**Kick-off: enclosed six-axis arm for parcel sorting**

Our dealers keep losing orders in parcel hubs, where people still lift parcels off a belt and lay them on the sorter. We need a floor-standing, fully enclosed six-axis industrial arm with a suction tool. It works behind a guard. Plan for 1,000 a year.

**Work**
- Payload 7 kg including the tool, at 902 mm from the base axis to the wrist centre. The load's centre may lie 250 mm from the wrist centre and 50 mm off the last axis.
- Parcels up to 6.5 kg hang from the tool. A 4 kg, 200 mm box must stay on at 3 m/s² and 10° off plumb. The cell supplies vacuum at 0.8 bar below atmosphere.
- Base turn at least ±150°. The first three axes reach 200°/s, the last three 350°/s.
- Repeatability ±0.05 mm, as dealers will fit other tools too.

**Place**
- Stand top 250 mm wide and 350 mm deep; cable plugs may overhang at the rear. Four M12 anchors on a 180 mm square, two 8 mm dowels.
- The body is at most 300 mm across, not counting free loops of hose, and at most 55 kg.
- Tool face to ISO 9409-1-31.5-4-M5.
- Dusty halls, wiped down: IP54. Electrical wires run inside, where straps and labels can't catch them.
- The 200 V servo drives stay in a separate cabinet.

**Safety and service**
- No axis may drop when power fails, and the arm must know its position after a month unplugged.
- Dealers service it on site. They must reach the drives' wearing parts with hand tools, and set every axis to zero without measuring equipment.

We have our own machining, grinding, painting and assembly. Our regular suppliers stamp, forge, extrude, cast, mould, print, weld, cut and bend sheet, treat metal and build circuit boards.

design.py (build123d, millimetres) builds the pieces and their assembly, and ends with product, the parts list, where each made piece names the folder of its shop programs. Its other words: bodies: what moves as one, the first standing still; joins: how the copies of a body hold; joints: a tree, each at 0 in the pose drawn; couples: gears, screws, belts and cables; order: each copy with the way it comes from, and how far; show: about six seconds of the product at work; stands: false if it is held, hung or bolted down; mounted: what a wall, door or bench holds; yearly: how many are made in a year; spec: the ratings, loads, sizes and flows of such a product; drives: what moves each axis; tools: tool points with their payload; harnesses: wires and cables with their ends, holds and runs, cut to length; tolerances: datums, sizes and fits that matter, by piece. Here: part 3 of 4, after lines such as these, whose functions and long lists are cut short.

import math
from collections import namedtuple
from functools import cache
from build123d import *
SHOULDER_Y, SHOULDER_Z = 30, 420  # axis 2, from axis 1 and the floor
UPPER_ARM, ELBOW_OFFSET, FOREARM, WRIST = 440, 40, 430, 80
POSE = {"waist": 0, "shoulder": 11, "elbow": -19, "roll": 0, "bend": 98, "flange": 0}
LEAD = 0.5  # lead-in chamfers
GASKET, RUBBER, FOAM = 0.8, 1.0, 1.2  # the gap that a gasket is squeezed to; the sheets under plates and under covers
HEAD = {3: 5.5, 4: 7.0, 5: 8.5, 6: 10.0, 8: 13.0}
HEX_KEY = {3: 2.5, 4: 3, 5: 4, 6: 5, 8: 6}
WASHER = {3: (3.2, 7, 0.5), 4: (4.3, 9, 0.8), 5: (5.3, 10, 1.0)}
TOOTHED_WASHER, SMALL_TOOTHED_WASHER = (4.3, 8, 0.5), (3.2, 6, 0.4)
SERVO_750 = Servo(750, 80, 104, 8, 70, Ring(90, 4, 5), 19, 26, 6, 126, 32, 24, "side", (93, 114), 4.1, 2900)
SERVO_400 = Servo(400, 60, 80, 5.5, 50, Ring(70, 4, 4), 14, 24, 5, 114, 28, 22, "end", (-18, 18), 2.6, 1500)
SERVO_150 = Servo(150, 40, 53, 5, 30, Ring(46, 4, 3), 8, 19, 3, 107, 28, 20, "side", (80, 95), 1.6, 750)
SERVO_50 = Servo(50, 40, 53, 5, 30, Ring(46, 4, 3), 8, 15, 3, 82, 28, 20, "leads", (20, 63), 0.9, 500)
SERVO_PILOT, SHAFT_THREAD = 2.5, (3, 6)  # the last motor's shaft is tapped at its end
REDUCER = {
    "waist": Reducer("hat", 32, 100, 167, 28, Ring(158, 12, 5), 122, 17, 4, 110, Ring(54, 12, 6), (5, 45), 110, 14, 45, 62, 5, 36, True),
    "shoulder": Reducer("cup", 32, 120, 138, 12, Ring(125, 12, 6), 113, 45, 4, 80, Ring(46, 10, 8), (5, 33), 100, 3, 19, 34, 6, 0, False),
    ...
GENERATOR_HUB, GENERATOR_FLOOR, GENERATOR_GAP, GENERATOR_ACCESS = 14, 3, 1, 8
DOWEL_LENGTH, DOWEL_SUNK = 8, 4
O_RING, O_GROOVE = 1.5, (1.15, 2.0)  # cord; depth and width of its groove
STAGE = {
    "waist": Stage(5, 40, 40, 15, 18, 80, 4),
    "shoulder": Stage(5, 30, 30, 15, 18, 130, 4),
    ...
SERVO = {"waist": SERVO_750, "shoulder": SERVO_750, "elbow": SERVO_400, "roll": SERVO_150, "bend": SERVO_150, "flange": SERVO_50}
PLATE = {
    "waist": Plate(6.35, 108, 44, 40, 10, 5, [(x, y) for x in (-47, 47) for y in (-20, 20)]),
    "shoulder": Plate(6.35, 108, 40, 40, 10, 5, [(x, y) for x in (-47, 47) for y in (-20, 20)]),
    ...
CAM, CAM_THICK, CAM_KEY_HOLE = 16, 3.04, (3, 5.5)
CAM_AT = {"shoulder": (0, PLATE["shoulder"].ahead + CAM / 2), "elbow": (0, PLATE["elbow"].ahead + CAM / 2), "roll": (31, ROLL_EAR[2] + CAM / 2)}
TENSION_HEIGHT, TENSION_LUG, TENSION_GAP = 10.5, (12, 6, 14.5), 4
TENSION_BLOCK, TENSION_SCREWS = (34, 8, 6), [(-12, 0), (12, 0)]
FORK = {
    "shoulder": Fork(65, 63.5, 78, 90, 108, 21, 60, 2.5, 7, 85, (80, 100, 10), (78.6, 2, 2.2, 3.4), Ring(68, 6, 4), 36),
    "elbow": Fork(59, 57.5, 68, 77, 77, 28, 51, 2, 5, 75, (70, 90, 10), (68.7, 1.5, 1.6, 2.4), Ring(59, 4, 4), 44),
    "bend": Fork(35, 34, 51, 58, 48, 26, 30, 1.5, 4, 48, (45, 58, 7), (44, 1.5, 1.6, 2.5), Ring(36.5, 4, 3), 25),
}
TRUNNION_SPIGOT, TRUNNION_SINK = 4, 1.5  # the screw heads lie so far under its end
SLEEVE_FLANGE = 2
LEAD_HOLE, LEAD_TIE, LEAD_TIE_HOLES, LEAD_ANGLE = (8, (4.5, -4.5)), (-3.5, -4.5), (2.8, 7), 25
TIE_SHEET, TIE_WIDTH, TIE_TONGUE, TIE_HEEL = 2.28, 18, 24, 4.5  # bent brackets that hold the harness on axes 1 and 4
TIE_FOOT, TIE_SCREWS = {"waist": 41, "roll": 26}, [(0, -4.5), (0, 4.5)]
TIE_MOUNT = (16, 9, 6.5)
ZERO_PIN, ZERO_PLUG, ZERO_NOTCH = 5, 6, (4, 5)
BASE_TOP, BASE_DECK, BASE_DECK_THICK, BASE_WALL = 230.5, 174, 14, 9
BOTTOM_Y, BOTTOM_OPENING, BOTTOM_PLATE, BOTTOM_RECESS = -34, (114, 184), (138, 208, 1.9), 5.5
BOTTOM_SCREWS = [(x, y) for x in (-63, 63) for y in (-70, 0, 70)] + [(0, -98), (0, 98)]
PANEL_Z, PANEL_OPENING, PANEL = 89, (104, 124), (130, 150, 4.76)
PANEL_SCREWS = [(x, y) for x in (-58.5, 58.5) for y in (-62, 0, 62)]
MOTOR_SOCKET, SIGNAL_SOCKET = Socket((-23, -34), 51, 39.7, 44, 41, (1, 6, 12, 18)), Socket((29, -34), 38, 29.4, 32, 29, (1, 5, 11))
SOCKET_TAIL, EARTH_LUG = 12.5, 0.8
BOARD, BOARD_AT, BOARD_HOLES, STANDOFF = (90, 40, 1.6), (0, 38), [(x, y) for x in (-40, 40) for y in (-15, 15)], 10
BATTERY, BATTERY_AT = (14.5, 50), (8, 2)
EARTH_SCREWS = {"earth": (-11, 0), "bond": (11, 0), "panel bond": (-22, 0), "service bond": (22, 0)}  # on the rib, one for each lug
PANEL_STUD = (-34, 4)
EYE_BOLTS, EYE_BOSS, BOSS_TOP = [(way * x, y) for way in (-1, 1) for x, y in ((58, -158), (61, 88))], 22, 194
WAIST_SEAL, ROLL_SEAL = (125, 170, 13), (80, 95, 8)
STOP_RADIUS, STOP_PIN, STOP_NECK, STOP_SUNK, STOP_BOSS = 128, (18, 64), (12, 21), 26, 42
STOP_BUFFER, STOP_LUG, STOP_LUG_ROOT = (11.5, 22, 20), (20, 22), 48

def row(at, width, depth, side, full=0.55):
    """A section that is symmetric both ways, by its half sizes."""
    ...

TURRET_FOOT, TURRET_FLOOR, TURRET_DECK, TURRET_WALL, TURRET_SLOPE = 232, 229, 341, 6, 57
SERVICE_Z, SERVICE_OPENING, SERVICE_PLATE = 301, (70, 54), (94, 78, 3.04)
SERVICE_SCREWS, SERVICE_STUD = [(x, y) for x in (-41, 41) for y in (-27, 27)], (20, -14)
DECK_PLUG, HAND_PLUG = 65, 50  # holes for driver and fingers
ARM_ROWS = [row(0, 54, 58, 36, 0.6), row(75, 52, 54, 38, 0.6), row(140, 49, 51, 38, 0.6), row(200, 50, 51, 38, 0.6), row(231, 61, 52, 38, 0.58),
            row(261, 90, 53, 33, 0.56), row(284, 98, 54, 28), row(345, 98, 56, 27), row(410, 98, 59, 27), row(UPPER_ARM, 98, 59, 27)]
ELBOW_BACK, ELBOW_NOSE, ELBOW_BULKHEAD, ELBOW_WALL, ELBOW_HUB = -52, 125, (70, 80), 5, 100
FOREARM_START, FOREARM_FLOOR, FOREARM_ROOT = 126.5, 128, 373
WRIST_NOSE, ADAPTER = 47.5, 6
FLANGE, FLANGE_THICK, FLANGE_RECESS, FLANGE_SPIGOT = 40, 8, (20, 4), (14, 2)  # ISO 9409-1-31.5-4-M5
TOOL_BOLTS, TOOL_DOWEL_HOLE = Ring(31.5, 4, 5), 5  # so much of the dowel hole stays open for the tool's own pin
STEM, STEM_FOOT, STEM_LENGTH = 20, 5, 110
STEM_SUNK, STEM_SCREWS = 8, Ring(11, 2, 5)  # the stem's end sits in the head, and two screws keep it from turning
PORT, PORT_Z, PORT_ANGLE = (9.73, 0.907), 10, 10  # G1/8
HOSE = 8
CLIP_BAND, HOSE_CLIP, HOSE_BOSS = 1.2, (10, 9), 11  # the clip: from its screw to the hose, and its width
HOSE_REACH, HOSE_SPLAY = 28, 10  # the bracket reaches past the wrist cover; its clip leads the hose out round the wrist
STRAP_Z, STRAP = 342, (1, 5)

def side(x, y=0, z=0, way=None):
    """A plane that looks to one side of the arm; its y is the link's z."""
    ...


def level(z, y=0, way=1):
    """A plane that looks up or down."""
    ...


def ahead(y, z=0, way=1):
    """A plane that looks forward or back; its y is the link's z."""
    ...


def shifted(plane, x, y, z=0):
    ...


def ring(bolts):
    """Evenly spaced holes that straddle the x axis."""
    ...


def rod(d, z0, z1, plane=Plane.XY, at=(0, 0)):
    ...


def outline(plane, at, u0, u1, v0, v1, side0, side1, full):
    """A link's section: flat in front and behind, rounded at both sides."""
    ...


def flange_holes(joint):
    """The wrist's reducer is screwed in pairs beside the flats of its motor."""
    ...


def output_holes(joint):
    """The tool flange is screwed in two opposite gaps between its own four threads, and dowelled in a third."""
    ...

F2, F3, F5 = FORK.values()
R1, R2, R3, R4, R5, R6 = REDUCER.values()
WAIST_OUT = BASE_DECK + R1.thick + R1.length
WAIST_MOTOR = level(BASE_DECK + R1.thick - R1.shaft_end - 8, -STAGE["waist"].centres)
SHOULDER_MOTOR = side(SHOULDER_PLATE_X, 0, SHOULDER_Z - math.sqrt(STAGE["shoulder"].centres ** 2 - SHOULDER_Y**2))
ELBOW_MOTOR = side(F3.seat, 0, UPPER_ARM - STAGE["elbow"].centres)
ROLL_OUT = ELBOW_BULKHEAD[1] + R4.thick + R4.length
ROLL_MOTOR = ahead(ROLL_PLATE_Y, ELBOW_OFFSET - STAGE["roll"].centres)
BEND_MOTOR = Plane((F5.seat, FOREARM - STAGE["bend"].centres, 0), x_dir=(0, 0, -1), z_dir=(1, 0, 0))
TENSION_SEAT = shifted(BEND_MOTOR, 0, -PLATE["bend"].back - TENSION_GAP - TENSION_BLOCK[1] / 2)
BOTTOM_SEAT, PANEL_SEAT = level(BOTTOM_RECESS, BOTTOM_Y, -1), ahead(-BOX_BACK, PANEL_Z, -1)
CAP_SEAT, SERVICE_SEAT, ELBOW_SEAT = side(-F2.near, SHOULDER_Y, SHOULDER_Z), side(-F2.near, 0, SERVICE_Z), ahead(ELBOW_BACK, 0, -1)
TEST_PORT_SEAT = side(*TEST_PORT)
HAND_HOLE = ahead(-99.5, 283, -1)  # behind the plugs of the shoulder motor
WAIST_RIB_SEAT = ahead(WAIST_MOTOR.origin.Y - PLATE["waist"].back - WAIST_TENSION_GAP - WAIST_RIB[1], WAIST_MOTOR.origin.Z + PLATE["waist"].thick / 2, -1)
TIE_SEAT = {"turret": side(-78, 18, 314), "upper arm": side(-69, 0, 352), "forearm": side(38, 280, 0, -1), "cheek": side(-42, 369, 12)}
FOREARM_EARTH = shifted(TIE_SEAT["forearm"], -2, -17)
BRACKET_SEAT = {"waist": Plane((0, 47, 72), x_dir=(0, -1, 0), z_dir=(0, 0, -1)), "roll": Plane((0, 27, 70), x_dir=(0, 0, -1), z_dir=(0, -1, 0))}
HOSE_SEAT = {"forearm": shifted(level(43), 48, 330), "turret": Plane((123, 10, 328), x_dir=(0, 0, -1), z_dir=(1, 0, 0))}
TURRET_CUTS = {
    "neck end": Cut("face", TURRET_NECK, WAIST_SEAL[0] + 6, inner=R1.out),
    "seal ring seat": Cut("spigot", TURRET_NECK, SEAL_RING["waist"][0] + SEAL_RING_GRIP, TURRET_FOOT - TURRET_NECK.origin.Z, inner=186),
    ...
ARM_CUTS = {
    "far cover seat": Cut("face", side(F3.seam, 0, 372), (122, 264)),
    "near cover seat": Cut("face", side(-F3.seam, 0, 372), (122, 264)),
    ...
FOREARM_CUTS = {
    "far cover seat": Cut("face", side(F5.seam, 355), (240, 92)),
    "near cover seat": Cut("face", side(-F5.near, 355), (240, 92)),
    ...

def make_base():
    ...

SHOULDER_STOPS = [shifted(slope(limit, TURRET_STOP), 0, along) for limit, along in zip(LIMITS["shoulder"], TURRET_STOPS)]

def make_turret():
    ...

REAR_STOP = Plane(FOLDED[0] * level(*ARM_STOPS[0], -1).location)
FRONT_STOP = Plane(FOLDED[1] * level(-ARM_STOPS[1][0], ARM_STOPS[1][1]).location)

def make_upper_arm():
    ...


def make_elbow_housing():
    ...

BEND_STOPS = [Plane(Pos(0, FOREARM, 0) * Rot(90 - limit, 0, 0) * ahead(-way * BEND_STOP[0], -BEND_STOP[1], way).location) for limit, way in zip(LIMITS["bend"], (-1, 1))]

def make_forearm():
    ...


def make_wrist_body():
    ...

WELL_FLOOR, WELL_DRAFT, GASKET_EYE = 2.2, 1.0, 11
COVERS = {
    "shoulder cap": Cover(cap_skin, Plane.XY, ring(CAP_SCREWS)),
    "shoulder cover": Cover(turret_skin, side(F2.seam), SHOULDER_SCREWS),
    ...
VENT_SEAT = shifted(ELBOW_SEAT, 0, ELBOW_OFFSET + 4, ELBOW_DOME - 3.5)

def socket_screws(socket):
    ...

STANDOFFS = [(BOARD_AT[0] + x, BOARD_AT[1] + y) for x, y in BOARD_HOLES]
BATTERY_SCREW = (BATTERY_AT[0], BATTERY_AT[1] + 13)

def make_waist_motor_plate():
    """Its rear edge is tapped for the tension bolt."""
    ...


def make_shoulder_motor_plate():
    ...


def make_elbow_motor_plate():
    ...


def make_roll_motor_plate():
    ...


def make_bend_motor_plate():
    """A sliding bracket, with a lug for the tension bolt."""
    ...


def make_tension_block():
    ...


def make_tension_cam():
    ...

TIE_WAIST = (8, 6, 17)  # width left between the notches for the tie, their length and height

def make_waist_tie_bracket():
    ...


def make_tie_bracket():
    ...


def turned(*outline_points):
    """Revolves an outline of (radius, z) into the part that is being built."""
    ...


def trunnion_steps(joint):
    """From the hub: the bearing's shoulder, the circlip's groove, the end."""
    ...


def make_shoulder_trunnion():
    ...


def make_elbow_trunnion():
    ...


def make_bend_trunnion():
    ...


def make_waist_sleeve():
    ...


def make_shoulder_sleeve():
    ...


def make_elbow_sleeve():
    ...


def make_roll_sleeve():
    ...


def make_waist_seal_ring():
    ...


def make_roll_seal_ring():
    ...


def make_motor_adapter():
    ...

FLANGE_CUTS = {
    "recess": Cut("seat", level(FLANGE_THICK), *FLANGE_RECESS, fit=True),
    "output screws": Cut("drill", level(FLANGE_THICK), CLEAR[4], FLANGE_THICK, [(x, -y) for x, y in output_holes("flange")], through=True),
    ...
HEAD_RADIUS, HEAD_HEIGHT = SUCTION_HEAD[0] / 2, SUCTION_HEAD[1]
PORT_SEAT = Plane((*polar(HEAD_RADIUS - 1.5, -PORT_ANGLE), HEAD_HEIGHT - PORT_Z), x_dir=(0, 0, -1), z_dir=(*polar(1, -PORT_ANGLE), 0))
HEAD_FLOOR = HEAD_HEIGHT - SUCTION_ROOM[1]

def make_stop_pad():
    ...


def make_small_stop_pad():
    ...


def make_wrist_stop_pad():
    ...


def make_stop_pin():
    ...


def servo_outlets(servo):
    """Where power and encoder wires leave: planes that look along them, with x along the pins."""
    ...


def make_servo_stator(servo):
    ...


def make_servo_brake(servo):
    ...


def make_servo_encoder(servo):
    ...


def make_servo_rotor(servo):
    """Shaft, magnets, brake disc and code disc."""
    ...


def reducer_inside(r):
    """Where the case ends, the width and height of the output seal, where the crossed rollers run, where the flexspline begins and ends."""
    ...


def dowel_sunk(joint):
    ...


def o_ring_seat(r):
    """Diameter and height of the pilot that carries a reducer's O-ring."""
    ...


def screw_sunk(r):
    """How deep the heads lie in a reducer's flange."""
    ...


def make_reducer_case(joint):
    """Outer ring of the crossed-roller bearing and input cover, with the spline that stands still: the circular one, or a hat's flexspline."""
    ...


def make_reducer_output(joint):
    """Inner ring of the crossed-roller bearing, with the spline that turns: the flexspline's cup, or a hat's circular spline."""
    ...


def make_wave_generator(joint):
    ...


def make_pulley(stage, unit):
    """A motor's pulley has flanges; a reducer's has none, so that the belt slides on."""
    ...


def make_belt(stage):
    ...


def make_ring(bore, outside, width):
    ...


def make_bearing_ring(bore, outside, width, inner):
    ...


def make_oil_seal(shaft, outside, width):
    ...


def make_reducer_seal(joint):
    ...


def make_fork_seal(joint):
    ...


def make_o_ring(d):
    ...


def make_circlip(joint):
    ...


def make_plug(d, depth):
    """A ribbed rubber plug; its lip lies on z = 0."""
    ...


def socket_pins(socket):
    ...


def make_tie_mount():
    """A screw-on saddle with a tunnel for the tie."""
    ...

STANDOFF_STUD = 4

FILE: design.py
def make_standoff():
    with BuildPart() as standoff:
        with BuildSketch():
            RegularPolygon(5.5 / 2, 6, major_radius=False)
        extrude(amount=STANDOFF)
        add(rod(3, -STANDOFF_STUD, 0))
        with Locations((0, 0, STANDOFF)):
            Hole(3 / 2, 7)
    return standoff.part


FITTING_OUT, FITTING_UP = 14, 22


def make_fitting():
    with BuildPart() as fitting:
        with BuildSketch():
            RegularPolygon(6.5, 6, major_radius=False)
        extrude(amount=5)
        outlet = side(0, 0, FITTING_OUT, 1)
        add([rod(PORT[0], -6, 0), rod(12, 5, FITTING_OUT), rod(16, -7, FITTING_UP, outlet)])
        add([rod(6, -6, FITTING_OUT), rod(5, -4, FITTING_UP, outlet)], mode=Mode.SUBTRACT)
    return fitting.part


def make_hose_strap():
    """A black tie round the far cheek and its cover."""
    thick, width = STRAP
    _, _, reach, _, depth, _, rounding, full = ARM_ROWS[7]
    with BuildPart() as strap:
        for grow, mode in ((thick + 0.1, Mode.ADD), (0.1, Mode.SUBTRACT)):
            with BuildSketch(mode=Mode.PRIVATE) as loop:
                add(Face(outline(Plane.XY, *row(0, reach + grow, depth + grow, rounding + grow, full))))
                with Locations((F3.gap + 0.1 - grow, 0)):
                    Rectangle(100, 200, align=(Align.MIN, Align.CENTER), mode=Mode.INTERSECT)
            extrude(loop.sketch, amount=width / 2, both=True, mode=mode)
    return strap.part


def make_cap_screw(d, length):
    with BuildPart() as screw:
        turned((0, -length), (0.4 * d, -length), (d / 2, 0.1 * d - length), (d / 2, 0), (HEAD[d] / 2, 0), (HEAD[d] / 2, d), (0, d))
        with BuildSketch(Plane.XY.offset(d)):
            RegularPolygon(HEX_KEY[d] / 2, 6, major_radius=False)
        extrude(amount=-0.55 * d, mode=Mode.SUBTRACT)
    return screw.part


def make_button_screw(d, length):
    with BuildPart() as screw:
        turned((0, -length), (d / 2, -length), (d / 2, 0), (0.95 * d, 0), (0.86 * d, 0.22 * d), (0.4 * d, 0.55 * d), (0, 0.55 * d))
        with BuildSketch(Plane.XY.offset(0.55 * d)):
            RegularPolygon((d + 1) / 4, 6, major_radius=False)
        extrude(amount=-0.35 * d, mode=Mode.SUBTRACT)
    return screw.part


def make_set_screw(d, length):
    with BuildPart() as screw:
        turned((0, -length), (0.3 * d, -length), (d / 2, 0.2 * d - length), (d / 2, 0), (0, 0))
        with BuildSketch():
            RegularPolygon(d / 4, 6, major_radius=False)
        extrude(amount=-d / 2, mode=Mode.SUBTRACT)
    return screw.part

def make_nut(d, flats, height):
    with BuildPart() as nut:
        with BuildSketch():
            RegularPolygon(flats / 2, 6, major_radius=False)
            Circle(d / 2, mode=Mode.SUBTRACT)
        extrude(amount=height)
    return nut.part


def make_insert(d, outside, length):
    with BuildPart() as insert:
        turned((d / 2, -length), (outside / 2, -length), (outside / 2, 0), (d / 2, 0))
    return insert.part


def make_stud(d, length):
    with BuildPart() as stud:
        turned((0, 0), (d / 2, 0), (d / 2, length - LEAD), (d / 2 - LEAD, length), (0, length))
    return stud.part


def make_dowel(d, length):
    with BuildPart() as pin:
        Cylinder(d / 2, length, align=(Align.CENTER, Align.CENTER, Align.MIN))
        chamfer(pin.edges().filter_by(GeomType.CIRCLE), 0.3)
    return pin.part


# ================================================================ where everything lies, in the order of assembly
FLIP = Rot(180, 0, 0)
LINK = {"base": Location(), "turret": Rot(0, 0, POSE["waist"])}
LINK["upper arm"] = LINK["turret"] * Pos(0, SHOULDER_Y, SHOULDER_Z) * Rot(-POSE["shoulder"], 0, 0)
LINK["elbow housing"] = LINK["upper arm"] * Pos(0, 0, UPPER_ARM) * Rot(-POSE["elbow"], 0, 0)
LINK["forearm"] = LINK["elbow housing"] * Pos(0, 0, ELBOW_OFFSET) * Rot(0, POSE["roll"], 0)
LINK["wrist"] = LINK["forearm"] * Pos(0, FOREARM, 0) * Rot(90 - POSE["bend"], 0, 0)
LINK["tool"] = LINK["wrist"] * Pos(0, 0, -WRIST) * FLIP * Rot(0, 0, POSE["flange"])
CHAIN = dict(zip(POSE, zip(LINK, list(LINK)[1:])))  # joint: the link it stands on, the link it moves


def on(link, plane):
    return LINK[link] * plane.location


def point(place, *xyz):
    return [round(v, 3) for v in (place * Pos(*xyz)).position]


def way(place, *xyz):
    return [round(v, 6) for v in (place * Pos(*(xyz or (0, 0, 1)))).position - place.position]


REDUCER_AT = {
    "waist": on("base", level(BASE_DECK + R1.thick, 0, -1)),
    "shoulder": on("turret", side(F2.seat, SHOULDER_Y, SHOULDER_Z)),
    "elbow": on("upper arm", side(F3.seat, 0, UPPER_ARM)),
    "roll": on("elbow housing", ahead(ROLL_OUT - R4.length, ELBOW_OFFSET, -1)),
    "bend": on("forearm", side(F5.seat, FOREARM)),
    "flange": on("wrist", level(-WRIST_NOSE - R6.thick)),
}
OUTPUT_AT = {
    "waist": on("turret", level(BASE_DECK + R1.thick, 0, -1)),
    "shoulder": on("upper arm", side(F2.seat)),
    "elbow": on("elbow housing", side(F3.seat)),
    "roll": on("forearm", ahead(ROLL_OUT - R4.length, 0, -1)),
    "bend": on("wrist", side(F5.seat)),
    "flange": LINK["tool"] * FLIP * Pos(0, 0, FLANGE_THICK + R6.length),
}
PLATE_AT = {joint: on(CHAIN[joint][0], plane) for joint, plane in zip(STAGE, (WAIST_MOTOR, SHOULDER_MOTOR, ELBOW_MOTOR, ROLL_MOTOR, BEND_MOTOR))}
PLATE_AT["flange"] = on("wrist", level(ADAPTER - WRIST_NOSE, 0, -1))
SOCKETS_TURNED = {"waist": 0, "shoulder": 90, "elbow": 180, "roll": 0, "bend": 180, "flange": -90}
MOTOR_AT = {joint: place * Rot(0, 0, SOCKETS_TURNED[joint]) for joint, place in PLATE_AT.items()}
PANEL_AT = on("base", PANEL_SEAT.offset(GASKET))
BOARD_PLACE = PANEL_AT * Pos(*BOARD_AT, -STANDOFF) * Rot(0, 180, 0)
BATTERY_PLACE = PANEL_AT * Pos(*BATTERY_AT, -BATTERY[0] / 2 - CLIP_BAND) * Rot(0, 90, 0)
HEAD_AT = LINK["tool"] * Pos(0, 0, STEM_LENGTH)
FITTING_AT = HEAD_AT * PORT_SEAT.location
BRACKET_AT = {joint: on(CHAIN[joint][0], seat) for joint, seat in BRACKET_SEAT.items()}
MOUNT_AT = {name: on(link, TIE_SEAT[name]) * Rot(0, 0, 90 * (link == "forearm")) for name, link in zip(TIE_SEAT, ("turret", "upper arm", "forearm", "forearm"))}

PLACES, BODIES, JOINS, DRIVE = {}, {link: [] for link in LINK}, [], {joint: {} for joint in POSE}
EARTH = {}  # lug: its screw or stud, and the face under it


def fit(piece, body_name, place):
    """Enters one copy, and gives its name."""
    PLACES.setdefault(piece, []).append(place)
    name = f"{piece}-{len(PLACES[piece])}"
    BODIES.setdefault(body_name, []).append(name)
    return name


def joined(name, other, how):
    JOINS.append([name, other, how])
    return name


def put(names, place, travel, direction=(0, 0, 1)):
    return {"put": [names] if isinstance(names, str) else names, "from": way(place, *direction), "travel": travel}


def group(name, steps, place, travel, direction=(0, 0, 1)):
    return [{"group": name, "steps": steps}, put("@" + name, place, travel, direction)]


def screws(d, length, body_name, place, spots=((0, 0),), kind="Screw"):
    return put([fit(f"{kind} M{d}x{length}", body_name, place * Pos(*at)) for at in spots], place, length + 1)


DOWN = (0, 0, -1)
CASTING = {"base": "Base-1", "turret": "Turret-1", "upper arm": "Upper arm-1", "elbow housing": "Elbow housing-1", "forearm": "Forearm-1", "wrist": "Wrist body-1"}
CHEEK_CUTS = {"shoulder": TURRET_CUTS, "elbow": ARM_CUTS, "bend": FOREARM_CUTS}
# lengths of the screws in the reducer's flange, its output, the motor, the motor plate and the trunnion
LENGTHS = {"waist": (40, 20, 14, 16), "shoulder": (16, 25, 14, 16, 30), "elbow": (12, 18, 10, 12, 25), "roll": (30, 16, 8, 10), "bend": (10, 10, 10, 10, 20), "flange": (30, 10, 10)}
OUTPUT = {joint: f"{joint.capitalize()} {'circular spline' if r.kind == 'hat' else 'flexspline'}" for joint, r in REDUCER.items()}


def pulley_steps(joint, piece, body_name, place, shaft):
    stage = STAGE[joint]
    screw_at = place * side(-shaft / 2 - stage.screw - 1, 0, stage.width / 2).location
    pulley = fit(piece, body_name, place)
    return pulley, [put(pulley, place, stage.width + 5), put(fit(f"Set screw M{stage.screw}", body_name, screw_at), screw_at, 16)]


def reducer_steps(joint):
    """A reducer with its seals and pulley. It is ordered with the dowel in: its maker presses that into the bare output ring, on an anvil,
    before the unit is built round it, so no press force passes the crossed rollers."""
    r, (link, moved), place, name, parts = REDUCER[joint], CHAIN[joint], REDUCER_AT[joint], joint.capitalize(), DRIVE[joint]
    parts["case"] = fit(f"{name} reducer case", link, place)
    parts["output"] = fit(OUTPUT[joint], moved, OUTPUT_AT[joint])
    parts["cam"] = fit(f"{name} wave generator", f"{joint} input", place * Rot(0, 0, -90 * (joint == "flange")))
    seal = fit(f"{name} reducer seal", link, place * Pos(0, 0, reducer_inside(r)[0]))
    dowel = fit(f"Dowel {r.dowel[0]}x{DOWEL_LENGTH}", moved, OUTPUT_AT[joint] * Pos(r.dowel[1], 0, dowel_sunk(joint) - r.length) * FLIP)
    bare = [{"put": [parts["output"]]}, put(joined(dowel, parts["output"], "press"), place, 8, DOWN)]
    steps = [{"group": f"{joint} output", "steps": bare}, {"put": [parts["case"], f"@{joint} output", parts["cam"]]}, put(joined(seal, parts["case"], "press"), place, 15, DOWN)]
    if joint in STAGE:
        d, z = o_ring_seat(r)
        steps.append(put(fit(f"O-ring {round(d - 2 * O_RING)}", link, place * Pos(0, 0, z)), place, 60, (0, 0, 1 if r.front else -1)))
        parts["wheel"], more = pulley_steps(joint, f"{name} reducer pulley", f"{joint} input", place * Pos(0, 0, r.shaft_end - STAGE[joint].width), r.shaft)
        steps += more
    if r.bore:
        steps.append(put(fit(f"{name} sleeve", moved, OUTPUT_AT[joint] * Pos(0, 0, -r.length)), place, 85, DOWN))
    return steps


def servo_steps(joint, plate, rotor_body):
    """A servo, screwed to its plate."""
    servo, link, place, parts = SERVO[joint], CHAIN[joint][0], MOTOR_AT[joint], DRIVE[joint]
    for part in ("stator", "brake", "encoder", "rotor"):
        parts[part] = fit(f"Servo {servo.watts} W {part}", rotor_body if part == "rotor" else link, place)
    return [{"put": [parts[part] for part in ("stator", "brake", "encoder", "rotor")]}, put(fit(plate, link, PLATE_AT[joint]), place, 35),
            screws(servo.bolts.screw, LENGTHS[joint][2], link, place * Pos(0, 0, -servo.flange) * FLIP, ring(servo.bolts))]


def bracket_fitted(joint):
    link, place = CHAIN[joint][0], BRACKET_AT[joint]
    DRIVE[joint]["bracket"] = fit("Waist tie bracket" if joint == "waist" else "Tie bracket", link, place)
    return [put(DRIVE[joint]["bracket"], place, 10), screws(3, 8, link, place * Pos(0, 0, TIE_SHEET), TIE_SCREWS)]


def earth_fitted(link, plane, lugs):
    """Screws and toothed washers for ring lugs, on bare spot faces."""
    seat = on(link, plane.offset(EARTH_LUG))
    steps = [put([fit("Toothed washer", link, seat * Pos(*at)) for at in lugs.values()], seat, 5), screws(4, 8, link, seat * Pos(0, 0, TOOTHED_WASHER[2]), lugs.values())]
    EARTH.update({lug: (screw, on(link, shifted(plane, *at))) for (lug, at), screw in zip(lugs.items(), steps[1]["put"])})
    return steps


def stud_fitted(plate, link, face, thick):
    """A plate's own earth stud, pressed in flush from outside; toothed washer and nut hold the lug on the bare inner face."""
    stud, seat = fit("Earth stud", link, face * Pos(0, 0, -thick)), face * Pos(0, 0, EARTH_LUG)
    EARTH[plate.lower()] = (stud, face)
    return [put(joined(stud, f"{plate}-1", "press"), face, 15, DOWN), put(fit("Toothed washer", link, seat), seat, 12), put(fit("Nut M4", link, seat * Pos(0, 0, TOOTHED_WASHER[2])), seat, 12)]


def reducer_fitted(joint):
    r, place = REDUCER[joint], REDUCER_AT[joint]
    heads = place * (Pos(0, 0, screw_sunk(r)) * FLIP if r.front else Pos(0, 0, r.thick - screw_sunk(r)))
    return [*group(f"{joint} reducer", reducer_steps(joint), place, 100, DOWN if r.front else (0, 0, 1)), screws(r.bolts.screw, LENGTHS[joint][0], CHAIN[joint][0], heads, flange_holes(joint))]


def output_screws(joint, wall):
    r = REDUCER[joint]
    return screws(r.out_bolts.screw, LENGTHS[joint][1], CHAIN[joint][1], OUTPUT_AT[joint] * Pos(0, 0, -r.length - wall) * FLIP, output_holes(joint))


def motor_fitted(joint):
    """A servo on its slotted plate. The belt is hung over both pulleys while the plate is loose."""
    p, stage, servo, link, place, name, parts = PLATE[joint], STAGE[joint], SERVO[joint], CHAIN[joint][0], PLATE_AT[joint], joint.capitalize(), DRIVE[joint]
    low = Pos(0, 0, servo.shaft_end - stage.width)
    steps = servo_steps(joint, f"{name} motor plate", f"{joint} rotor")
    parts["pinion"], more = pulley_steps(joint, f"{name} pulley", f"{joint} rotor", MOTOR_AT[joint] * low, servo.shaft)
    slant = -math.degrees(math.asin(SHOULDER_Y / stage.centres)) * (joint == "shoulder")
    parts["belt"] = fit(f"{name} belt", link, place * low * Rot(0, 0, slant))
    face, across = (place * Rot(0, 180, 0), -1) if REDUCER[joint].front else (place * Pos(0, 0, p.thick), 1)
    slots = [(across * x, y) for x, y in p.slots]
    steps = group(f"{joint} motor", steps + more, face, servo.length + 45)
    if joint == "roll":  # is lifted over the housing's rim
        steps[-1] = {"put": steps[-1]["put"], "path": [way(LINK[link], *move) for move in ((0, -77, 0), (0, 0, 3), (0, -70, 0))]}
    steps += [{"put": [parts["belt"]], "in_place": "threaded"}, put([fit(f"Washer M{p.screw}", link, face * Pos(*at)) for at in slots], face, 5),
              screws(p.screw, LENGTHS[joint][3], link, face * Pos(0, 0, WASHER[p.screw][2]), slots)]
    if joint in CAM_AT:
        seat = face * Pos(across * CAM_AT[joint][0], CAM_AT[joint][1], -p.thick)
        steps += [put(fit("Tension cam", link, seat), seat, 10), screws(3, 8, link, seat * Pos(0, 0, CAM_THICK))]
    return steps


def sleeve_fitted(joint):
    near = on(CHAIN[joint][1], side(-FORK[joint].hub))
    liner = fit(f"{joint.capitalize()} sleeve", CHAIN[joint][1], near * Pos(0, 0, trunnion_steps(joint)[2] + SLEEVE_FLANGE) * FLIP * Rot(0, 0, LEAD_ANGLE * (joint == "bend")))
    return put(joined(liner, f"{joint.capitalize()} trunnion-1", "press"), near, 40)


def fork_fitted(joint, piece):
    """A link in its fork: reducer from the far side; then the seal, and the trunnion with its bearing and circlip, from the near side."""
    f, r, (link, moved), name = FORK[joint], REDUCER[joint], CHAIN[joint], joint.capitalize()
    near, plug = on(moved, side(-f.hub)), on(link, CHEEK_CUTS[joint]["zero plug thread"].plane)
    shoulder, groove, end = trunnion_steps(joint)
    steps = [put(fit(piece, moved, LINK[moved]), LINK[link], 160, (0, 1, 0) if joint == "bend" else (0, 0, 1)), *reducer_fitted(joint), output_screws(joint, f.seat - r.length - f.wall),
             put(joined(fit(f"{name} oil seal", link, near * Pos(0, 0, f.gap + f.lip - f.hub)), CASTING[link], "press"), near, 45)]
    hub = fit(f"{name} trunnion", moved, near)
    rings = [joined(fit(f"{name} bearing inner ring", moved, near * Pos(0, 0, shoulder)), hub, "press"), fit(f"{name} bearing outer ring", link, near * Pos(0, 0, shoulder))]
    bench = [{"put": [hub]}, put(rings, near, 40), put(fit(f"{name} circlip", moved, near * Pos(0, 0, groove + 0.05)), near, 30)]
    return [*steps, *group(f"{joint} trunnion", bench, near, 60), screws(f.bolts.screw, LENGTHS[joint][4], moved, near * Pos(0, 0, end - f.bolts.screw - TRUNNION_SINK), ring(f.bolts)),
            put(fit(f"Set screw M{ZERO_PLUG}", link, plug), plug, 10), *motor_fitted(joint)]


def mount_fitted(name, link):
    return [put(fit("Tie mount", link, MOUNT_AT[name]), MOUNT_AT[name], 20), screws(3, 6, link, MOUNT_AT[name] * Pos(0, 0, 1.2))]


def cover_fitted(name, link, place):
    seat = place * COVERS[name].seat.location
    return [put(fit(f"{name.capitalize()} gasket", link, seat), seat, 40), put(fit(name.capitalize(), link, place), seat, 40),
            screws(3, 8, link, seat * Pos(0, 0, GASKET + WELL_FLOOR), COVERS[name].screws)]


def lid_fitted(name, link, plane, size, spots, stud=None):
    seat = on(link, plane)
    plate = fit(f"{name} plate", link, seat * Pos(0, 0, GASKET))
    steps = [put(plate, seat, 10)]
    if stud:
        steps = group(f"{name.lower()} plate", [{"put": [plate]}, *stud_fitted(f"{name} plate", link, seat * Pos(*stud, GASKET) * Rot(0, 180, 0), size[2])], seat, 20)
    return [put(fit(f"{name} gasket", link, seat), seat, 10), *steps, screws(4, 8 if size[2] < 2 else 10, link, seat * Pos(0, 0, GASKET + size[2]), spots, "Button screw")]


def pads_fitted(piece, link, seats):
    return [put(joined(fit(piece, link, on(link, seat)), CASTING[link], "glue"), on(link, seat), 15) for seat in seats]


def neck_fitted(joint, piece, shoulder):
    """A link with the seal's track on its neck."""
    link = CHAIN[joint][1]
    place = on(link, shoulder)
    steps = [{"put": [fit(piece, link, LINK[link])]}, put(joined(fit(f"{joint.capitalize()} seal ring", link, place), CASTING[link], "press"), place, 25)]
    return group(link, steps, place, 30, DOWN)


def waist_fitted():
    stop, rib = Pos(0, -STOP_RADIUS, BOSS_TOP - STOP_SUNK), on("base", WAIST_RIB_SEAT)
    return [{"put": [fit("Base", "base", LINK["base"])]}, put(joined(fit("Stop pin", "base", stop), "Base-1", "press"), stop, 30),
            put(joined(fit("Stop buffer", "base", stop * Pos(0, 0, STOP_PIN[1])), "Stop pin-1", "press"), stop, 25),
            *reducer_fitted("waist"), *motor_fitted("waist"), put(fit("Washer M3", "base", rib), rib, 5), screws(3, 18, "base", rib * Pos(0, 0, WASHER[3][2])),
            *bracket_fitted("waist"), *earth_fitted("base", WAIST_RIB_SEAT, EARTH_SCREWS),
            put(joined(fit("Waist oil seal", "base", Pos(0, 0, BASE_TOP - WAIST_SEAL[2])), "Base-1", "press"), stop, 15),
            *neck_fitted("waist", "Turret", level(TURRET_FOOT, 0, -1)), output_screws("waist", TURRET_FLOOR - WAIST_OUT),
            put(joined(fit("Deck plug", "turret", on("turret", level(TURRET_DECK))), "Turret-1", "press"), stop, 15),
            *pads_fitted("Stop pad", "turret", SHOULDER_STOPS), *mount_fitted("turret", "turret")]


def roll_fitted():
    nose, root = on("elbow housing", ahead(ELBOW_NOSE - ROLL_SEAL[2], ELBOW_OFFSET)), on("forearm", ahead(FOREARM_ROOT))
    return [*reducer_fitted("roll"), *motor_fitted("roll"), *bracket_fitted("roll"), put(joined(fit("Roll oil seal", "elbow housing", nose), "Elbow housing-1", "press"), nose, 15),
            *neck_fitted("roll", "Forearm", ahead(FOREARM_START, 0, -1)), output_screws("roll", FOREARM_FLOOR - ROLL_OUT),
            put(joined(fit("Hand hole plug", "forearm", root), "Forearm-1", "press"), root, 15), *mount_fitted("forearm", "forearm"), *mount_fitted("cheek", "forearm"),
            *earth_fitted("forearm", FOREARM_EARTH, {"forearm bond": (0, 0)})]


def tensioner_fitted():
    """The bolt draws the bend motor's plate back, and so tightens its belt."""
    seat = on("forearm", TENSION_SEAT)
    bolt = seat * ahead(-TENSION_BLOCK[1] / 2, TENSION_HEIGHT, -1).location
    return [put(fit("Tension block", "forearm", seat), seat, 20), screws(3, 12, "forearm", seat * Pos(0, 0, TENSION_BLOCK[2]), TENSION_SCREWS), screws(3, 18, "forearm", bolt)]


def flange_fitted():
    """The motor's leads go ahead of it, and out through the trunnion of axis 5. They are tied to the sleeve's floor, with the tie's head inside, before that is pressed in."""
    place, out = PLATE_AT["flange"], LINK["tool"]
    motor = [*servo_steps("flange", "Motor adapter", "flange input"), put(fit(f"O-ring {round(R6.flange - 2 * O_RING)}", "wrist", place * Pos(0, 0, ADAPTER / 2)), place, 20)]
    end_screw = {**screws(SHAFT_THREAD[0], 8, "flange input", place * Pos(0, 0, SERVO_50.shaft_end + GENERATOR_FLOOR)), "travel": 22}
    return [*group("flange motor", motor, place, 100), sleeve_fitted("bend"), *reducer_fitted("flange"), end_screw,
            put(fit("Tool flange", "tool", out * Pos(0, 0, -FLANGE_THICK)), out, 20), output_screws("flange", FLANGE_CUTS["counterbores"].plane.origin.Z)]


def panel_fitted():
    """The rear plate, built up on the bench. The sockets lie on its outside, under low screw heads, which leaves their coupling threads free;
    their soldered wires go through it plugs first, and toothed washers bond their shells to it."""
    outside, inside = PANEL_AT * Pos(0, 0, PANEL[2]), lambda at, z=0: PANEL_AT * Pos(*at, -z) * Rot(0, 180, 0)
    steps = [{"put": [fit("Connector plate", "base", PANEL_AT)]}, *stud_fitted("Connector plate", "base", inside(PANEL_STUD), PANEL[2]),
             put(fit("Battery clip", "base", inside(BATTERY_SCREW)), outside, 20, DOWN),
             put(joined(fit("Battery", "base", BATTERY_PLACE), "Battery clip-1", "clamp"), BATTERY_PLACE, 40), screws(3, 6, "base", inside(BATTERY_SCREW, 2 * CLIP_BAND)),
             put([fit("Standoff", "base", inside(at)) for at in STANDOFFS], outside, 6, DOWN), put(fit("Encoder board", "base", BOARD_PLACE), BOARD_PLACE, 10),
             screws(3, 6, "base", BOARD_PLACE * Pos(0, 0, BOARD[2]), BOARD_HOLES)]
    for piece, socket in (("Motor socket", MOTOR_SOCKET), ("Signal socket", SIGNAL_SOCKET)):
        flange, spots = outside * Pos(0, 0, GASKET + 3), socket_screws(socket)
        steps += [put(fit(f"{piece} gasket", "base", outside * Pos(*socket.at)), outside, 25), put(fit(piece, "base", outside * Pos(*socket.at, GASKET)), outside, 40),
                  put([fit("Small toothed washer", "base", flange * Pos(*at)) for at in spots], flange, 15), screws(3, 8, "base", flange * Pos(0, 0, SMALL_TOOTHED_WASHER[2]), spots, "Button screw")]
    return [put(fit("Connector gasket", "base", on("base", PANEL_SEAT)), outside, 10), *group("rear plate", steps, outside, 40), screws(4, 12, "base", outside, PANEL_SCREWS)]


def covers_fitted():
    vent, hand_hole = on("elbow housing", VENT_SEAT), on("turret", HAND_HOLE)
    return [put(joined(fit("Hand hole plug", "turret", hand_hole), "Turret-1", "press"), hand_hole, 15),
            *lid_fitted("Bottom", "base", BOTTOM_SEAT, BOTTOM_PLATE, BOTTOM_SCREWS), *lid_fitted("Service", "turret", SERVICE_SEAT, SERVICE_PLATE, SERVICE_SCREWS, SERVICE_STUD),
            *cover_fitted("shoulder cap", "turret", on("turret", CAP_SEAT)), *cover_fitted("shoulder cover", "turret", LINK["turret"]),
            *cover_fitted("arm cover", "upper arm", LINK["upper arm"]), *cover_fitted("arm cover", "upper arm", LINK["upper arm"] * Rot(0, 0, 180)),
            *cover_fitted("wrist cover", "forearm", LINK["forearm"]), *cover_fitted("wrist cover", "forearm", LINK["forearm"] * Pos(F5.seam - F5.near, 0) * Rot(0, 180, 0)),
            *cover_fitted("elbow cover", "elbow housing", LINK["elbow housing"]), put(joined(fit("Vent", "elbow housing", vent), "Elbow cover-1", "press"), vent, 12),
            screws(4, 8, "elbow housing", on("elbow housing", TEST_PORT_SEAT), kind="Button screw")]


def hose_clips_fitted():
    insert, pad = on("turret", HOSE_SEAT["turret"]), on("forearm", HOSE_SEAT["forearm"])
    under = pad * Pos(HOSE_REACH, 0) * Rot(0, 0, -90 - HOSE_SPLAY) * FLIP
    bracket = [{"put": [fit("Hose bracket", "forearm", pad)]}, put(fit("Hose mount", "forearm", under), under, 10), screws(4, 10, "forearm", pad * Pos(HOSE_REACH, 0, TIE_SHEET)),
               put(fit("Nut M4", "forearm", under * Pos(0, 0, 2 * CLIP_BAND)), under, 10)]
    return [*group("hose bracket", bracket, pad, 20), screws(3, 8, "forearm", pad * Pos(0, 0, TIE_SHEET), TIE_SCREWS),
            put(joined(fit("Insert M4x8", "turret", insert), "Shoulder cover-1", "press"), insert, 10), put(fit("Hose mount", "turret", insert), insert, 10),
            screws(4, 10, "turret", insert * Pos(0, 0, 2 * CLIP_BAND))]


def tool_fitted():
    out = LINK["tool"]
    stem = [{"put": [fit("Tool stem", "tool", out)]}, put(joined(fit(f"Dowel {R6.dowel[0]}x{DOWEL_LENGTH}", "tool", out * Pos(R6.dowel[1], 0, DOWEL_SUNK - DOWEL_LENGTH)), "Tool stem-1", "press"), out, 8, DOWN)]
    return [*group("tool stem", stem, out, 10), screws(TOOL_BOLTS.screw, 12, "tool", out * Pos(0, 0, STEM_FOOT), ring(TOOL_BOLTS)), put(fit("Suction head", "tool", HEAD_AT), out, 20),
            screws(STEM_SCREWS.screw, 20, "tool", HEAD_AT * Pos(0, 0, HEAD_FLOOR), ring(STEM_SCREWS)),
            put(joined(fit("Suction pad", "tool", HEAD_AT * Pos(0, 0, HEAD_HEIGHT)), "Suction head-1", "glue"), out, 10), put(fit("Hose fitting", "tool", FITTING_AT), FITTING_AT, 10),
            *hose_clips_fitted(), {"put": [joined(fit("Hose strap", "upper arm", on("upper arm", level(STRAP_Z))), "Upper arm-1", "tie")], "in_place": "tied"}]


# Threads go in with a locker that also seals them (the covers' screws with a dry patch; earth screws, earth nuts and the sockets' screws bare), and the faces
# of reducers, trunnions, the motor adapter and the stem's end with a sealant that stays soft; neither is listed as a join
ORDER = [*waist_fitted(), *fork_fitted("shoulder", "Upper arm"), sleeve_fitted("shoulder"), *mount_fitted("upper arm", "upper arm"),
         *pads_fitted("Small stop pad", "upper arm", (REAR_STOP, FRONT_STOP)), *fork_fitted("elbow", "Elbow housing"), sleeve_fitted("elbow"), *roll_fitted(),
         *pads_fitted("Wrist stop pad", "forearm", BEND_STOPS), *fork_fitted("bend", "Wrist body"), *tensioner_fitted(), *flange_fitted(), *panel_fitted(), *covers_fitted(), *tool_fitted()]

# ================================================================ wiring
# The servo drives, the brake outputs and the two-channel stop circuit, which cuts the drives and drops the brakes, are in the cabinet.
#   200 V three-phase, one drive an axis: motor socket pins 1-18 to the 600 V plugs m1-m6, at 4.1, 4.1, 2.6, 1.6, 1.6 and 0.9 A (three times that for seconds)
#   24 V brakes, one output an axis: motor socket pins 19-30 to plugs m1-m6, 0.4 A each, an empty pair of cavities away from the phases
#   earth: motor socket pins 31-36 to the six motors (0.08 ohm to the last), pin 37 to the base, and bonds from there to the connector plate,
#     the service plate and the forearm; the stand covers the bottom plate
#   5 V, 0.6 A, six data pairs and their screen: signal socket to J1 of the encoder board, fused there, and from J2 and J4 to plugs e1-e6
#   3.6 V for the turn counters: battery to J3 or J5, each through its diode to J2 and J4; nothing else feeds that line, so the encoders warn
#     when the cell runs down. The new cell is plugged into the free socket before the old one comes out
# All wires are fine-stranded, for torsion, and cross the joints in braid. The encoder cables are screened; the drain wire has pin 6 of each plug.
# Axes 3 and 5 leave little length along them to twist in, so the wires cross each in a coil round it, which winds and unwinds.
# Each data pair is twisted over its whole length, and listed as two cores
GAUGE = {750: "AWG20", 400: "AWG22", 150: "AWG24", 50: "AWG24"}
FLEX = "PTFE flex 600 V"
ENCODER_WIRES = (("+5V", "red"), ("GND", "black"), ("SD{}+", "blue"), ("SD{}-", "violet"), ("VBAT", "orange"), ("SCREEN", "grey"))
SIGNAL_WIRES = [("VIN", "red"), ("GND", "black"), *((net.format(n), colour) for n in range(1, 7) for net, colour in ENCODER_WIRES[2:4]), ENCODER_WIRES[-1]]


def spot(link, *xyz):
    return point(LINK[link], *xyz)


def route(link, *points):
    return [spot(link, *xyz) for xyz in points]


def socket_end(piece, socket):
    place = PLACES[piece][0] * Pos(0, 0, -SOCKET_TAIL)
    return {"on": f"{piece}-1", "by": "solder", "at": point(place, 0, 0, 0), "out": way(place, *DOWN), "pins": {str(k): point(place, *at, 0) for k, at in enumerate(socket_pins(socket), 1)}}


def plug_end(plug, place, **more):
    return {"by": plug, "at": point(place, 0, 0, 0), "out": way(place), "row": way(place, 1, 0, 0), **more}


def earth_end(lug, *out):
    stud, face = EARTH[lug]
    return {"on": stud, "by": "ring M4", "at": point(face, 0, 0, 0), "out": way(face, *out), "row": way(face)}


def bracket_hold(joint, bundle):
    return {"tie": DRIVE[joint]["bracket"], "at": point(BRACKET_AT[joint], TIE_FOOT[joint] + bundle / 2, 0, TIE_WAIST[2]), "along": way(BRACKET_AT[joint])}


def mount_hold(name, bundle):
    return {"tie": f"Tie mount-{list(MOUNT_AT).index(name) + 1}", "at": point(MOUNT_AT[name], 0, 0, TIE_MOUNT[2] + bundle / 2), "along": way(MOUNT_AT[name], 0, 1, 0)}


def hose_hold(n):
    place = PLACES["Hose mount"][n - 1]
    return {"by": f"Hose mount-{n}", "at": point(place, 0, -HOSE_CLIP[0], CLIP_BAND + HOSE / 2), "along": way(place, 1, 0, 0)}


def motor_wires(n, servo):
    """Net, pin of the motor socket, pin of the motor's plug, wire, current."""
    phases = zip("UVW", range(3 * n - 2, 3 * n + 1), (1, 2, 5), ("red", "white", "black"))
    return [*((f"{phase}{n}", source, pin, f"{GAUGE[servo.watts]} {FLEX} {colour}", servo.amps) for phase, source, pin, colour in phases), ("PE", 30 + n, 6, f"AWG20 {FLEX} green-yellow", 0),
            (f"BK{n}+", 17 + 2 * n, 4, f"AWG26 {FLEX} yellow", 0.4), (f"BK{n}-", 18 + 2 * n, 8, f"AWG26 {FLEX} brown", 0.4)]


def covered(cover_kind, *via):
    return {"via": list(via), "cover": cover_kind}


INLINE = {"m6": ("Micro-Fit 2x4", on("forearm", side(-10, 299, 12, 1))), "e6": ("Micro-Fit 2x3", on("forearm", side(-10, 299, 25, 1)))}  # behind the forearm's window
ARM_ENDS = {"power": socket_end("Motor socket", MOTOR_SOCKET), "J2": {"board": "Encoder board-1", "ref": "J2"}, "J4": {"board": "Encoder board-1", "ref": "J4"},
            **{lug: earth_end(lug, 0, -1, 0.3) for lug in ("earth", "bond", "service bond")},
            "forearm bond": earth_end("forearm bond", -1, 0, 0.6), "service plate": earth_end("service plate", 0, 1, 0.3),
            **{end: plug_end(plug, place, body="forearm", mates=f"Wrist leads.{end}") for end, (plug, place) in INLINE.items()}}
BOND = f"AWG18 {FLEX} green-yellow"
ARM_WIRES = [["PE", "power.37", "earth.1", BOND], ["PE", "bond.1", "forearm bond.1", BOND], ["PE", "service bond.1", "service plate.1", BOND]]
ARM_CABLES = []
for n, (joint, servo) in enumerate(SERVO.items(), 1):
    if servo.wired != "leads":
        for end, plug, part, outlet in zip("me", ("Micro-Fit 2x4", "JST GH 6"), ("brake" if servo.wired == "side" else "encoder", "encoder"), servo_outlets(servo)):
            ARM_ENDS[f"{end}{n}"] = plug_end(plug, MOTOR_AT[joint] * outlet.location, on=DRIVE[joint][part])
    ARM_WIRES += [[net, f"power.{source}", f"m{n}.{pin}", wire, amps] for net, source, pin, wire, amps in motor_wires(n, servo)]
    ARM_CABLES.append({"kind": "5x0.08 screened robot cable", "d": 2.8, "from": "J2" if n < 4 else "J4", "to": f"e{n}",
                       "cores": [[net.format(n), str(6 * ((n - 1) % 3) + k), str(k), colour, 0.1 * (k < 3)] for k, (net, colour) in enumerate(ENCODER_WIRES, 1)]})
WRIST_ENDS = {**{end: plug_end(plug, place * FLIP, body="forearm", mates=f"Arm.{end}", fitted_in_place=True) for end, (plug, place) in INLINE.items()},
              **{part: plug_end("lead", MOTOR_AT["flange"] * outlet.location, on=DRIVE["flange"][part], pitch=0.6) for part, outlet in zip(("stator", "encoder"), servo_outlets(SERVO_50))}}
LEAD_FLOOR = PLACES["Bend sleeve"][0]

HARNESSES = [
    {"name": "Wrist leads", "after": "Bend sleeve-1", "ends": WRIST_ENDS,
     "holds": {"sleeve": {"tie": "Bend sleeve-1", "at": point(LEAD_FLOOR, *LEAD_TIE, -2.3), "along": way(LEAD_FLOOR, 1, 0, 0)}, "cheek": mount_hold("cheek", 4.4),
               "motor": {"at": spot("wrist", -29, 0, 0), "along": way(LINK["wrist"], 1, 0, 0)}, "split": {"at": spot("forearm", -50, 326, 23), "along": way(LINK["forearm"], 0, 1, 0)}},
     "runs": [["stator", 26, "motor"], covered("twisted", "encoder", 26, "motor"),
              covered("braid", "motor", 36, point(LEAD_FLOOR, LEAD_HOLE[1][0] + 1, LEAD_HOLE[1][1], 4), "sleeve", 148,
                      *route("forearm", (-57, 443, 3), (-57, 447, -9), (-57, 437, -19), (-57, 420, -18), (-56, 402, -5), (-53, 385, 8)), "cheek", 46, "split"),
              ["split", 55, spot("forearm", -43, 306, 16), "m6"], covered("twisted", "split", 55, spot("forearm", -43, 306, 23), "e6")],
     "wires": [*([net, f"m6.{pin}", f"stator.{k}", wire, amps] for k, (net, _, pin, wire, amps) in enumerate(motor_wires(6, SERVO_50), 1)),
               *([net.format(6), f"e6.{k}", f"encoder.{k}", f"AWG28 {FLEX} {colour}", 0.1 * (k < 3)] for k, (net, colour) in enumerate(ENCODER_WIRES, 1))]},
    {"name": "Arm", "after": "Tool flange-1", "ends": ARM_ENDS, "wires": ARM_WIRES, "cables": ARM_CABLES,
     "holds": {"rear": {"at": [-53, -92, 62], "along": [0, 1, -0.6]}, "foot": {"at": [-53, -45, 36], "along": [0, 1, -0.4]}, "waist": bracket_hold("waist", 11.6),
               "turret": mount_hold("turret", 11.6), "fork": mount_hold("upper arm", 10), "roll": bracket_hold("roll", 8.8), "forearm": mount_hold("forearm", 7.4)},

     "runs": [["power", 108, [-32, -135, 62], [-50, -116, 70], "rear"], ["power", 112, [-17, -138, 80], "earth"], ["bond", 125, [0, -132, 100], [-40, -127, 82], "rear"],
              ["service bond", 138, [10, -132, 97], [-40, -127, 79], "rear"], ["turret", 150, *route("turret", (-92, 8, 334), (-92, -22, 328), (-80, -30, 300), (-84, -14, 300), (-94, -16, 314)), "service plate"],
              ["J2", 125, [-8, -134, 112], [-42, -127, 94], "rear"], ["J4", 115, [-36, -135, 112], [-52, -118, 92], "rear"], covered("ties", "rear", 56, "foot"),
              ["foot", 95, [-46, -20, 36], [-26, -10, 39], [-6, -17, 39], "m1"], ["foot", 100, [-46, -22, 20], [-26, -13, 13], [-6, -20, 16], "e1"],
              covered("braid", "foot", 115, [-48, -14, 26], [-30, 2, 23], [-9, 1, 30], "waist"),
              covered("braid", "waist", 325, [0, 0, 140], [0, 0, 212], *route("turret", (-8, 0, 235), (-28, 2, 245), (-58, 7, 251), (-83, 14, 274)), "turret"),
              covered("braid", "turret", 210, *route("turret", (-84, 8, 336), (-80, -12, 334), (-74, -32, 308), (-54, -64, 282), (-24, -76, 284), (-8, -62, 292)), "m2"),
              ["turret", 180, *route("turret", (-89, 8, 340), (-87, -15, 340), (-80, -36, 316), (-60, -60, 300), (-38, -65, 294)), "e2"],
              covered("braid", "turret", 565, *route("turret", (-95, 25, 360), (-107, 30, 394), (-101, 30, 415), (-80, 30, 420)),
                      *route("upper arm", (-45, 0, 0), (-20, 0, 12), (-10, 0, 45), (-12, 0, 120), (-25, 0, 200), (-42, 0, 240), (-58, 0, 275), (-76, 0, 318)), "fork"),
              *(["fork", 150, *route("upper arm", (-78, 8 * s, 372), (-78, 24 * s, 373), (-80, 33 * s, 352), (-80, 29 * s, 315), (-70, 21 * s, 294)), end] for end, s in (("m3", 1), ("e3", -1))),
              covered("braid", "fork", 368, *route("upper arm", (-87, 0, 395), (-88, 0, 420), (-78, 0, 438)),
                      *route("elbow housing", (-62, 0, 0), (-47, -9, -4), (-39, -27, 12), (-36, -8, 38), (-34, 26, 28), (-31, 27, -10), (-28, -6, -22), (-20, -30, 4), (-7, -20, 33)), "roll"),
              ["roll", 120, *route("elbow housing", (7, 30, 34), (20, 28, 30), (20, 5, 32), (12, -20, 36), (3, -31, 30)), "m4"],
              ["roll", 180, *route("elbow housing", (8, 32, 38), (24, 37, 44), (36, 22, 54), (30, -5, 60), (12, -35, 52), (2, -46, 34)), "e4"],
              covered("braid", "roll", 295, *route("forearm", (0, 45, 0), (0, 85, 0), (0, 140, 0), (14, 220, -4)), "forearm"),
              ["forearm", 95, *route("forearm", (20, 299, -2), (4, 298, -3), (-12, 288, -2), (-26, 292, 0)), "m5"],
              ["forearm", 120, *route("forearm", (20, 301, -5), (4, 302, -12), (-12, 290, -13), (-32, 285, -9), (-43, 297, -2)), "e5"],
              ["forearm", 47, *route("forearm", (26, 300, -4), (26, 303, -12)), "forearm bond"],
              ["forearm", 50, spot("forearm", 20, 297, 6), "m6"], ["forearm", 60, *route("forearm", (25, 299, 8), (14, 303, 21)), "e6"]]},
    {"name": "Panel bond", "after": "Tool flange-1", "ends": {"rib": earth_end("panel bond", 0, -1, 0.3), "plate": earth_end("connector plate", -1, 0, 0.8)},
     "runs": [["rib", 100, [-26, -135, 100], [-22, -128, 84], [-12, -140, 86], [-17, -156, 92], "plate"]], "wires": [["PE", "rib.1", "plate.1", BOND]]},
    {"name": "Signal lead", "after": "Signal socket-1", "ends": {"socket": socket_end("Signal socket", SIGNAL_SOCKET), "board": {"board": "Encoder board-1", "ref": "J1"}},
     "runs": [covered("twisted", "socket", 108, [32, -138, 72], [32, -134, 108], "board")],
     "wires": [[net, f"socket.{k}", f"board.{k}", f"AWG26 PTFE {colour}", 0.6 * (k < 3)] for k, (net, colour) in enumerate(SIGNAL_WIRES, 1)]},
    {"name": "Battery lead", "after": "Signal socket-1",
     "ends": {"cell": {"on": "Battery-1", "by": "lead", "at": point(BATTERY_PLACE, 0, 0, BATTERY[1] / 2), "out": way(BATTERY_PLACE)}, "board": {"board": "Encoder board-1", "ref": "J3"}},
     "runs": [covered("twisted", "cell", 85, [46, -155, 98], [44, -144, 128], "board")], "wires": [["CELL", "cell.1", "board.1", "AWG26 red"], ["GND", "cell.2", "board.2", "AWG26 black"]]},
    # from the turret the hose goes on, in a slack loop, to the cell's vacuum valve and pump
    {"name": "Vacuum hose",
     "ends": {"head": {"on": "Hose fitting-1", "by": "fitting", "at": point(FITTING_AT, FITTING_UP, 0, FITTING_OUT), "out": way(FITTING_AT, 1, 0, 0)},
              "pump": {"by": "open", "body": "turret", "at": point(PLACES["Hose mount"][1], 52, -HOSE_CLIP[0], CLIP_BAND + HOSE / 2), "out": [0, 0, 1]}},
     "holds": {"wrist": hose_hold(1), "turret": hose_hold(2),
               "strap": {"tie": "Hose strap-1", "at": spot("upper arm", 99, -30, STRAP_Z), "along": way(LINK["upper arm"])}},
     "runs": [["head", 740, *route("forearm", (60, 445, -95), (140, 510, -50), (190, 550, 20), (125, 440, 38)), "wrist"],
              ["wrist", 630, *route("forearm", (85, 250, 35), (190, 170, 0), (190, 60, -10), (115, -30, -35)), "strap"], ["strap", 448, spot("turret", 132, -15, 450), "turret", 52, "pump"]],
     "cables": [{"kind": "PU hose 8x5 white", "d": HOSE, "from": "head", "to": "pump"}]},
]


def copies(piece, shape):
    return [place * shape for place in PLACES[piece]]


if __name__ == "__main__":
    assembly = Compound(children=[
        *copies("Base", make_base()),  # Base
        *copies("Stop pin", make_stop_pin()),  # Stop pin
        *copies("Stop buffer", make_ring(*STOP_BUFFER)),  # Stop buffer
        *copies("Waist reducer case", make_reducer_case("waist")),  # Waist reducer case
        *copies("Waist circular spline", make_reducer_output("waist")),  # Waist circular spline
        *copies("Waist wave generator", make_wave_generator("waist")),  # Waist wave generator
        *copies("Waist reducer seal", make_reducer_seal("waist")),  # Waist reducer seal
        *copies("O-ring 107", make_o_ring(R1.pilot)),  # O-ring 107
        *copies("Waist reducer pulley", make_pulley(STAGE["waist"], REDUCER["waist"])),  # Waist reducer pulley
        *copies("Waist sleeve", make_waist_sleeve()),  # Waist sleeve
        *copies("Servo 750 W stator", make_servo_stator(SERVO_750)),  # Servo 750 W stator
        *copies("Servo 750 W brake", make_servo_brake(SERVO_750)),  # Servo 750 W brake
        *copies("Servo 750 W encoder", make_servo_encoder(SERVO_750)),  # Servo 750 W encoder
        *copies("Servo 750 W rotor", make_servo_rotor(SERVO_750)),  # Servo 750 W rotor
        *copies("Waist motor plate", make_waist_motor_plate()),  # Waist motor plate
        *copies("Waist pulley", make_pulley(STAGE["waist"], SERVO["waist"])),  # Waist pulley
        *copies("Waist belt", make_belt(STAGE["waist"])),  # Waist belt
        *copies("Waist tie bracket", make_waist_tie_bracket()),  # Waist tie bracket
        *copies("Waist oil seal", make_oil_seal(*WAIST_SEAL)),  # Waist oil seal
        *copies("Turret", make_turret()),  # Turret
        *copies("Waist seal ring", make_waist_seal_ring()),  # Waist seal ring
        *copies("Deck plug", make_plug(DECK_PLUG, 5)),  # Deck plug
        *copies("Stop pad", make_stop_pad()),  # Stop pad
        *copies("Tie mount", make_tie_mount()),  # Tie mount
        *copies("Upper arm", make_upper_arm()),  # Upper arm
        *copies("Shoulder reducer case", make_reducer_case("shoulder")),  # Shoulder reducer case
        *copies("Shoulder flexspline", make_reducer_output("shoulder")),  # Shoulder flexspline
        *copies("Shoulder wave generator", make_wave_generator("shoulder")),  # Shoulder wave generator
        *copies("Shoulder reducer seal", make_reducer_seal("shoulder")),  # Shoulder reducer seal
        *copies("O-ring 110", make_o_ring(R2.body)),  # O-ring 110
        *copies("Shoulder reducer pulley", make_pulley(STAGE["shoulder"], REDUCER["shoulder"])),  # Shoulder reducer pulley
        *copies("Shoulder trunnion", make_shoulder_trunnion()),  # Shoulder trunnion
        *copies("Shoulder bearing inner ring", make_bearing_ring(*FORK["shoulder"].bearing, inner=True)),  # Shoulder bearing inner ring
        *copies("Shoulder bearing outer ring", make_bearing_ring(*FORK["shoulder"].bearing, inner=False)),  # Shoulder bearing outer ring
        *copies("Shoulder oil seal", make_fork_seal("shoulder")),  # Shoulder oil seal
        *copies("Shoulder circlip", make_circlip("shoulder")),  # Shoulder circlip
        *copies("Shoulder motor plate", make_shoulder_motor_plate()),  # Shoulder motor plate
        *copies("Shoulder pulley", make_pulley(STAGE["shoulder"], SERVO["shoulder"])),  # Shoulder pulley
        *copies("Shoulder belt", make_belt(STAGE["shoulder"])),  # Shoulder belt
        *copies("Tension cam", make_tension_cam()),  # Tension cam
        *copies("Shoulder sleeve", make_shoulder_sleeve()),  # Shoulder sleeve
        *copies("Small stop pad", make_small_stop_pad()),  # Small stop pad
        *copies("Elbow housing", make_elbow_housing()),  # Elbow housing
        *copies("Elbow reducer case", make_reducer_case("elbow")),  # Elbow reducer case
        *copies("Elbow flexspline", make_reducer_output("elbow")),  # Elbow flexspline
        *copies("Elbow wave generator", make_wave_generator("elbow")),  # Elbow wave generator
        *copies("Elbow reducer seal", make_reducer_seal("elbow")),  # Elbow reducer seal
        *copies("O-ring 83", make_o_ring(R3.body)),  # O-ring 83
        *copies("Elbow reducer pulley", make_pulley(STAGE["elbow"], REDUCER["elbow"])),  # Elbow reducer pulley
        *copies("Elbow trunnion", make_elbow_trunnion()),  # Elbow trunnion
        *copies("Elbow bearing inner ring", make_bearing_ring(*FORK["elbow"].bearing, inner=True)),  # Elbow bearing inner ring
        *copies("Elbow bearing outer ring", make_bearing_ring(*FORK["elbow"].bearing, inner=False)),  # Elbow bearing outer ring
        *copies("Elbow oil seal", make_fork_seal("elbow")),  # Elbow oil seal
        *copies("Elbow circlip", make_circlip("elbow")),  # Elbow circlip
        *copies("Servo 400 W stator", make_servo_stator(SERVO_400)),  # Servo 400 W stator
        *copies("Servo 400 W brake", make_servo_brake(SERVO_400)),  # Servo 400 W brake
        *copies("Servo 400 W encoder", make_servo_encoder(SERVO_400)),  # Servo 400 W encoder
        *copies("Servo 400 W rotor", make_servo_rotor(SERVO_400)),  # Servo 400 W rotor
        *copies("Elbow motor plate", make_elbow_motor_plate()),  # Elbow motor plate
        *copies("Elbow pulley", make_pulley(STAGE["elbow"], SERVO["elbow"])),  # Elbow pulley
        *copies("Elbow belt", make_belt(STAGE["elbow"])),  # Elbow belt
        *copies("Elbow sleeve", make_elbow_sleeve()),  # Elbow sleeve
        *copies("Roll reducer case", make_reducer_case("roll")),  # Roll reducer case
        *copies("Roll circular spline", make_reducer_output("roll")),  # Roll circular spline
        *copies("Roll wave generator", make_wave_generator("roll")),  # Roll wave generator
        *copies("Roll reducer seal", make_reducer_seal("roll")),  # Roll reducer seal
        *copies("O-ring 67", make_o_ring(R4.pilot)),  # O-ring 67
        *copies("Roll reducer pulley", make_pulley(STAGE["roll"], REDUCER["roll"])),  # Roll reducer pulley
        *copies("Roll sleeve", make_roll_sleeve()),  # Roll sleeve
        *copies("Servo 150 W stator", make_servo_stator(SERVO_150)),  # Servo 150 W stator
        *copies("Servo 150 W brake", make_servo_brake(SERVO_150)),  # Servo 150 W brake
        *copies("Servo 150 W encoder", make_servo_encoder(SERVO_150)),  # Servo 150 W encoder
        *copies("Servo 150 W rotor", make_servo_rotor(SERVO_150)),  # Servo 150 W rotor
        *copies("Roll motor plate", make_roll_motor_plate()),  # Roll motor plate
        *copies("Roll pulley", make_pulley(STAGE["roll"], SERVO["roll"])),  # Roll pulley
        *copies("Roll belt", make_belt(STAGE["roll"])),  # Roll belt
        *copies("Tie bracket", make_tie_bracket()),  # Tie bracket
        *copies("Roll oil seal", make_oil_seal(*ROLL_SEAL)),  # Roll oil seal
        *copies("Forearm", make_forearm()),  # Forearm
        *copies("Roll seal ring", make_roll_seal_ring()),  # Roll seal ring
        *copies("Wrist stop pad", make_wrist_stop_pad()),  # Wrist stop pad
        *copies("Hand hole plug", make_plug(HAND_PLUG, 7)),  # Hand hole plug
        *copies("Wrist body", make_wrist_body()),  # Wrist body
        *copies("Bend reducer case", make_reducer_case("bend")),  # Bend reducer case
        *copies("Bend flexspline", make_reducer_output("bend")),  # Bend flexspline
        *copies("Bend wave generator", make_wave_generator("bend")),  # Bend wave generator
        *copies("Bend reducer seal", make_reducer_seal("bend")),  # Bend reducer seal
        *copies("O-ring 53", make_o_ring(R5.body)),  # O-ring 53
        *copies("Bend reducer pulley", make_pulley(STAGE["bend"], REDUCER["bend"])),  # Bend reducer pulley
        *copies("Bend trunnion", make_bend_trunnion()),  # Bend trunnion
        *copies("Bend bearing inner ring", make_bearing_ring(*FORK["bend"].bearing, inner=True)),  # Bend bearing inner ring
        *copies("Bend bearing outer ring", make_bearing_ring(*FORK["bend"].bearing, inner=False)),  # Bend bearing outer ring
        *copies("Bend oil seal", make_fork_seal("bend")),  # Bend oil seal
        *copies("Bend circlip", make_circlip("bend")),  # Bend circlip
        *copies("Bend motor plate", make_bend_motor_plate()),  # Bend motor plate
        *copies("Bend pulley", make_pulley(STAGE["bend"], SERVO["bend"])),  # Bend pulley
        *copies("Bend belt", make_belt(STAGE["bend"])),  # Bend belt
        *copies("Tension block", make_tension_block()),  # Tension block
        *copies("Servo 50 W stator", make_servo_stator(SERVO_50)),  # Servo 50 W stator
        *copies("Servo 50 W brake", make_servo_brake(SERVO_50)),  # Servo 50 W brake
        *copies("Servo 50 W encoder", make_servo_encoder(SERVO_50)),  # Servo 50 W encoder
        *copies("Servo 50 W rotor", make_servo_rotor(SERVO_50)),  # Servo 50 W rotor
        *copies("Motor adapter", make_motor_adapter()),  # Motor adapter
        *copies("O-ring 59", make_o_ring(R6.flange)),  # O-ring 59
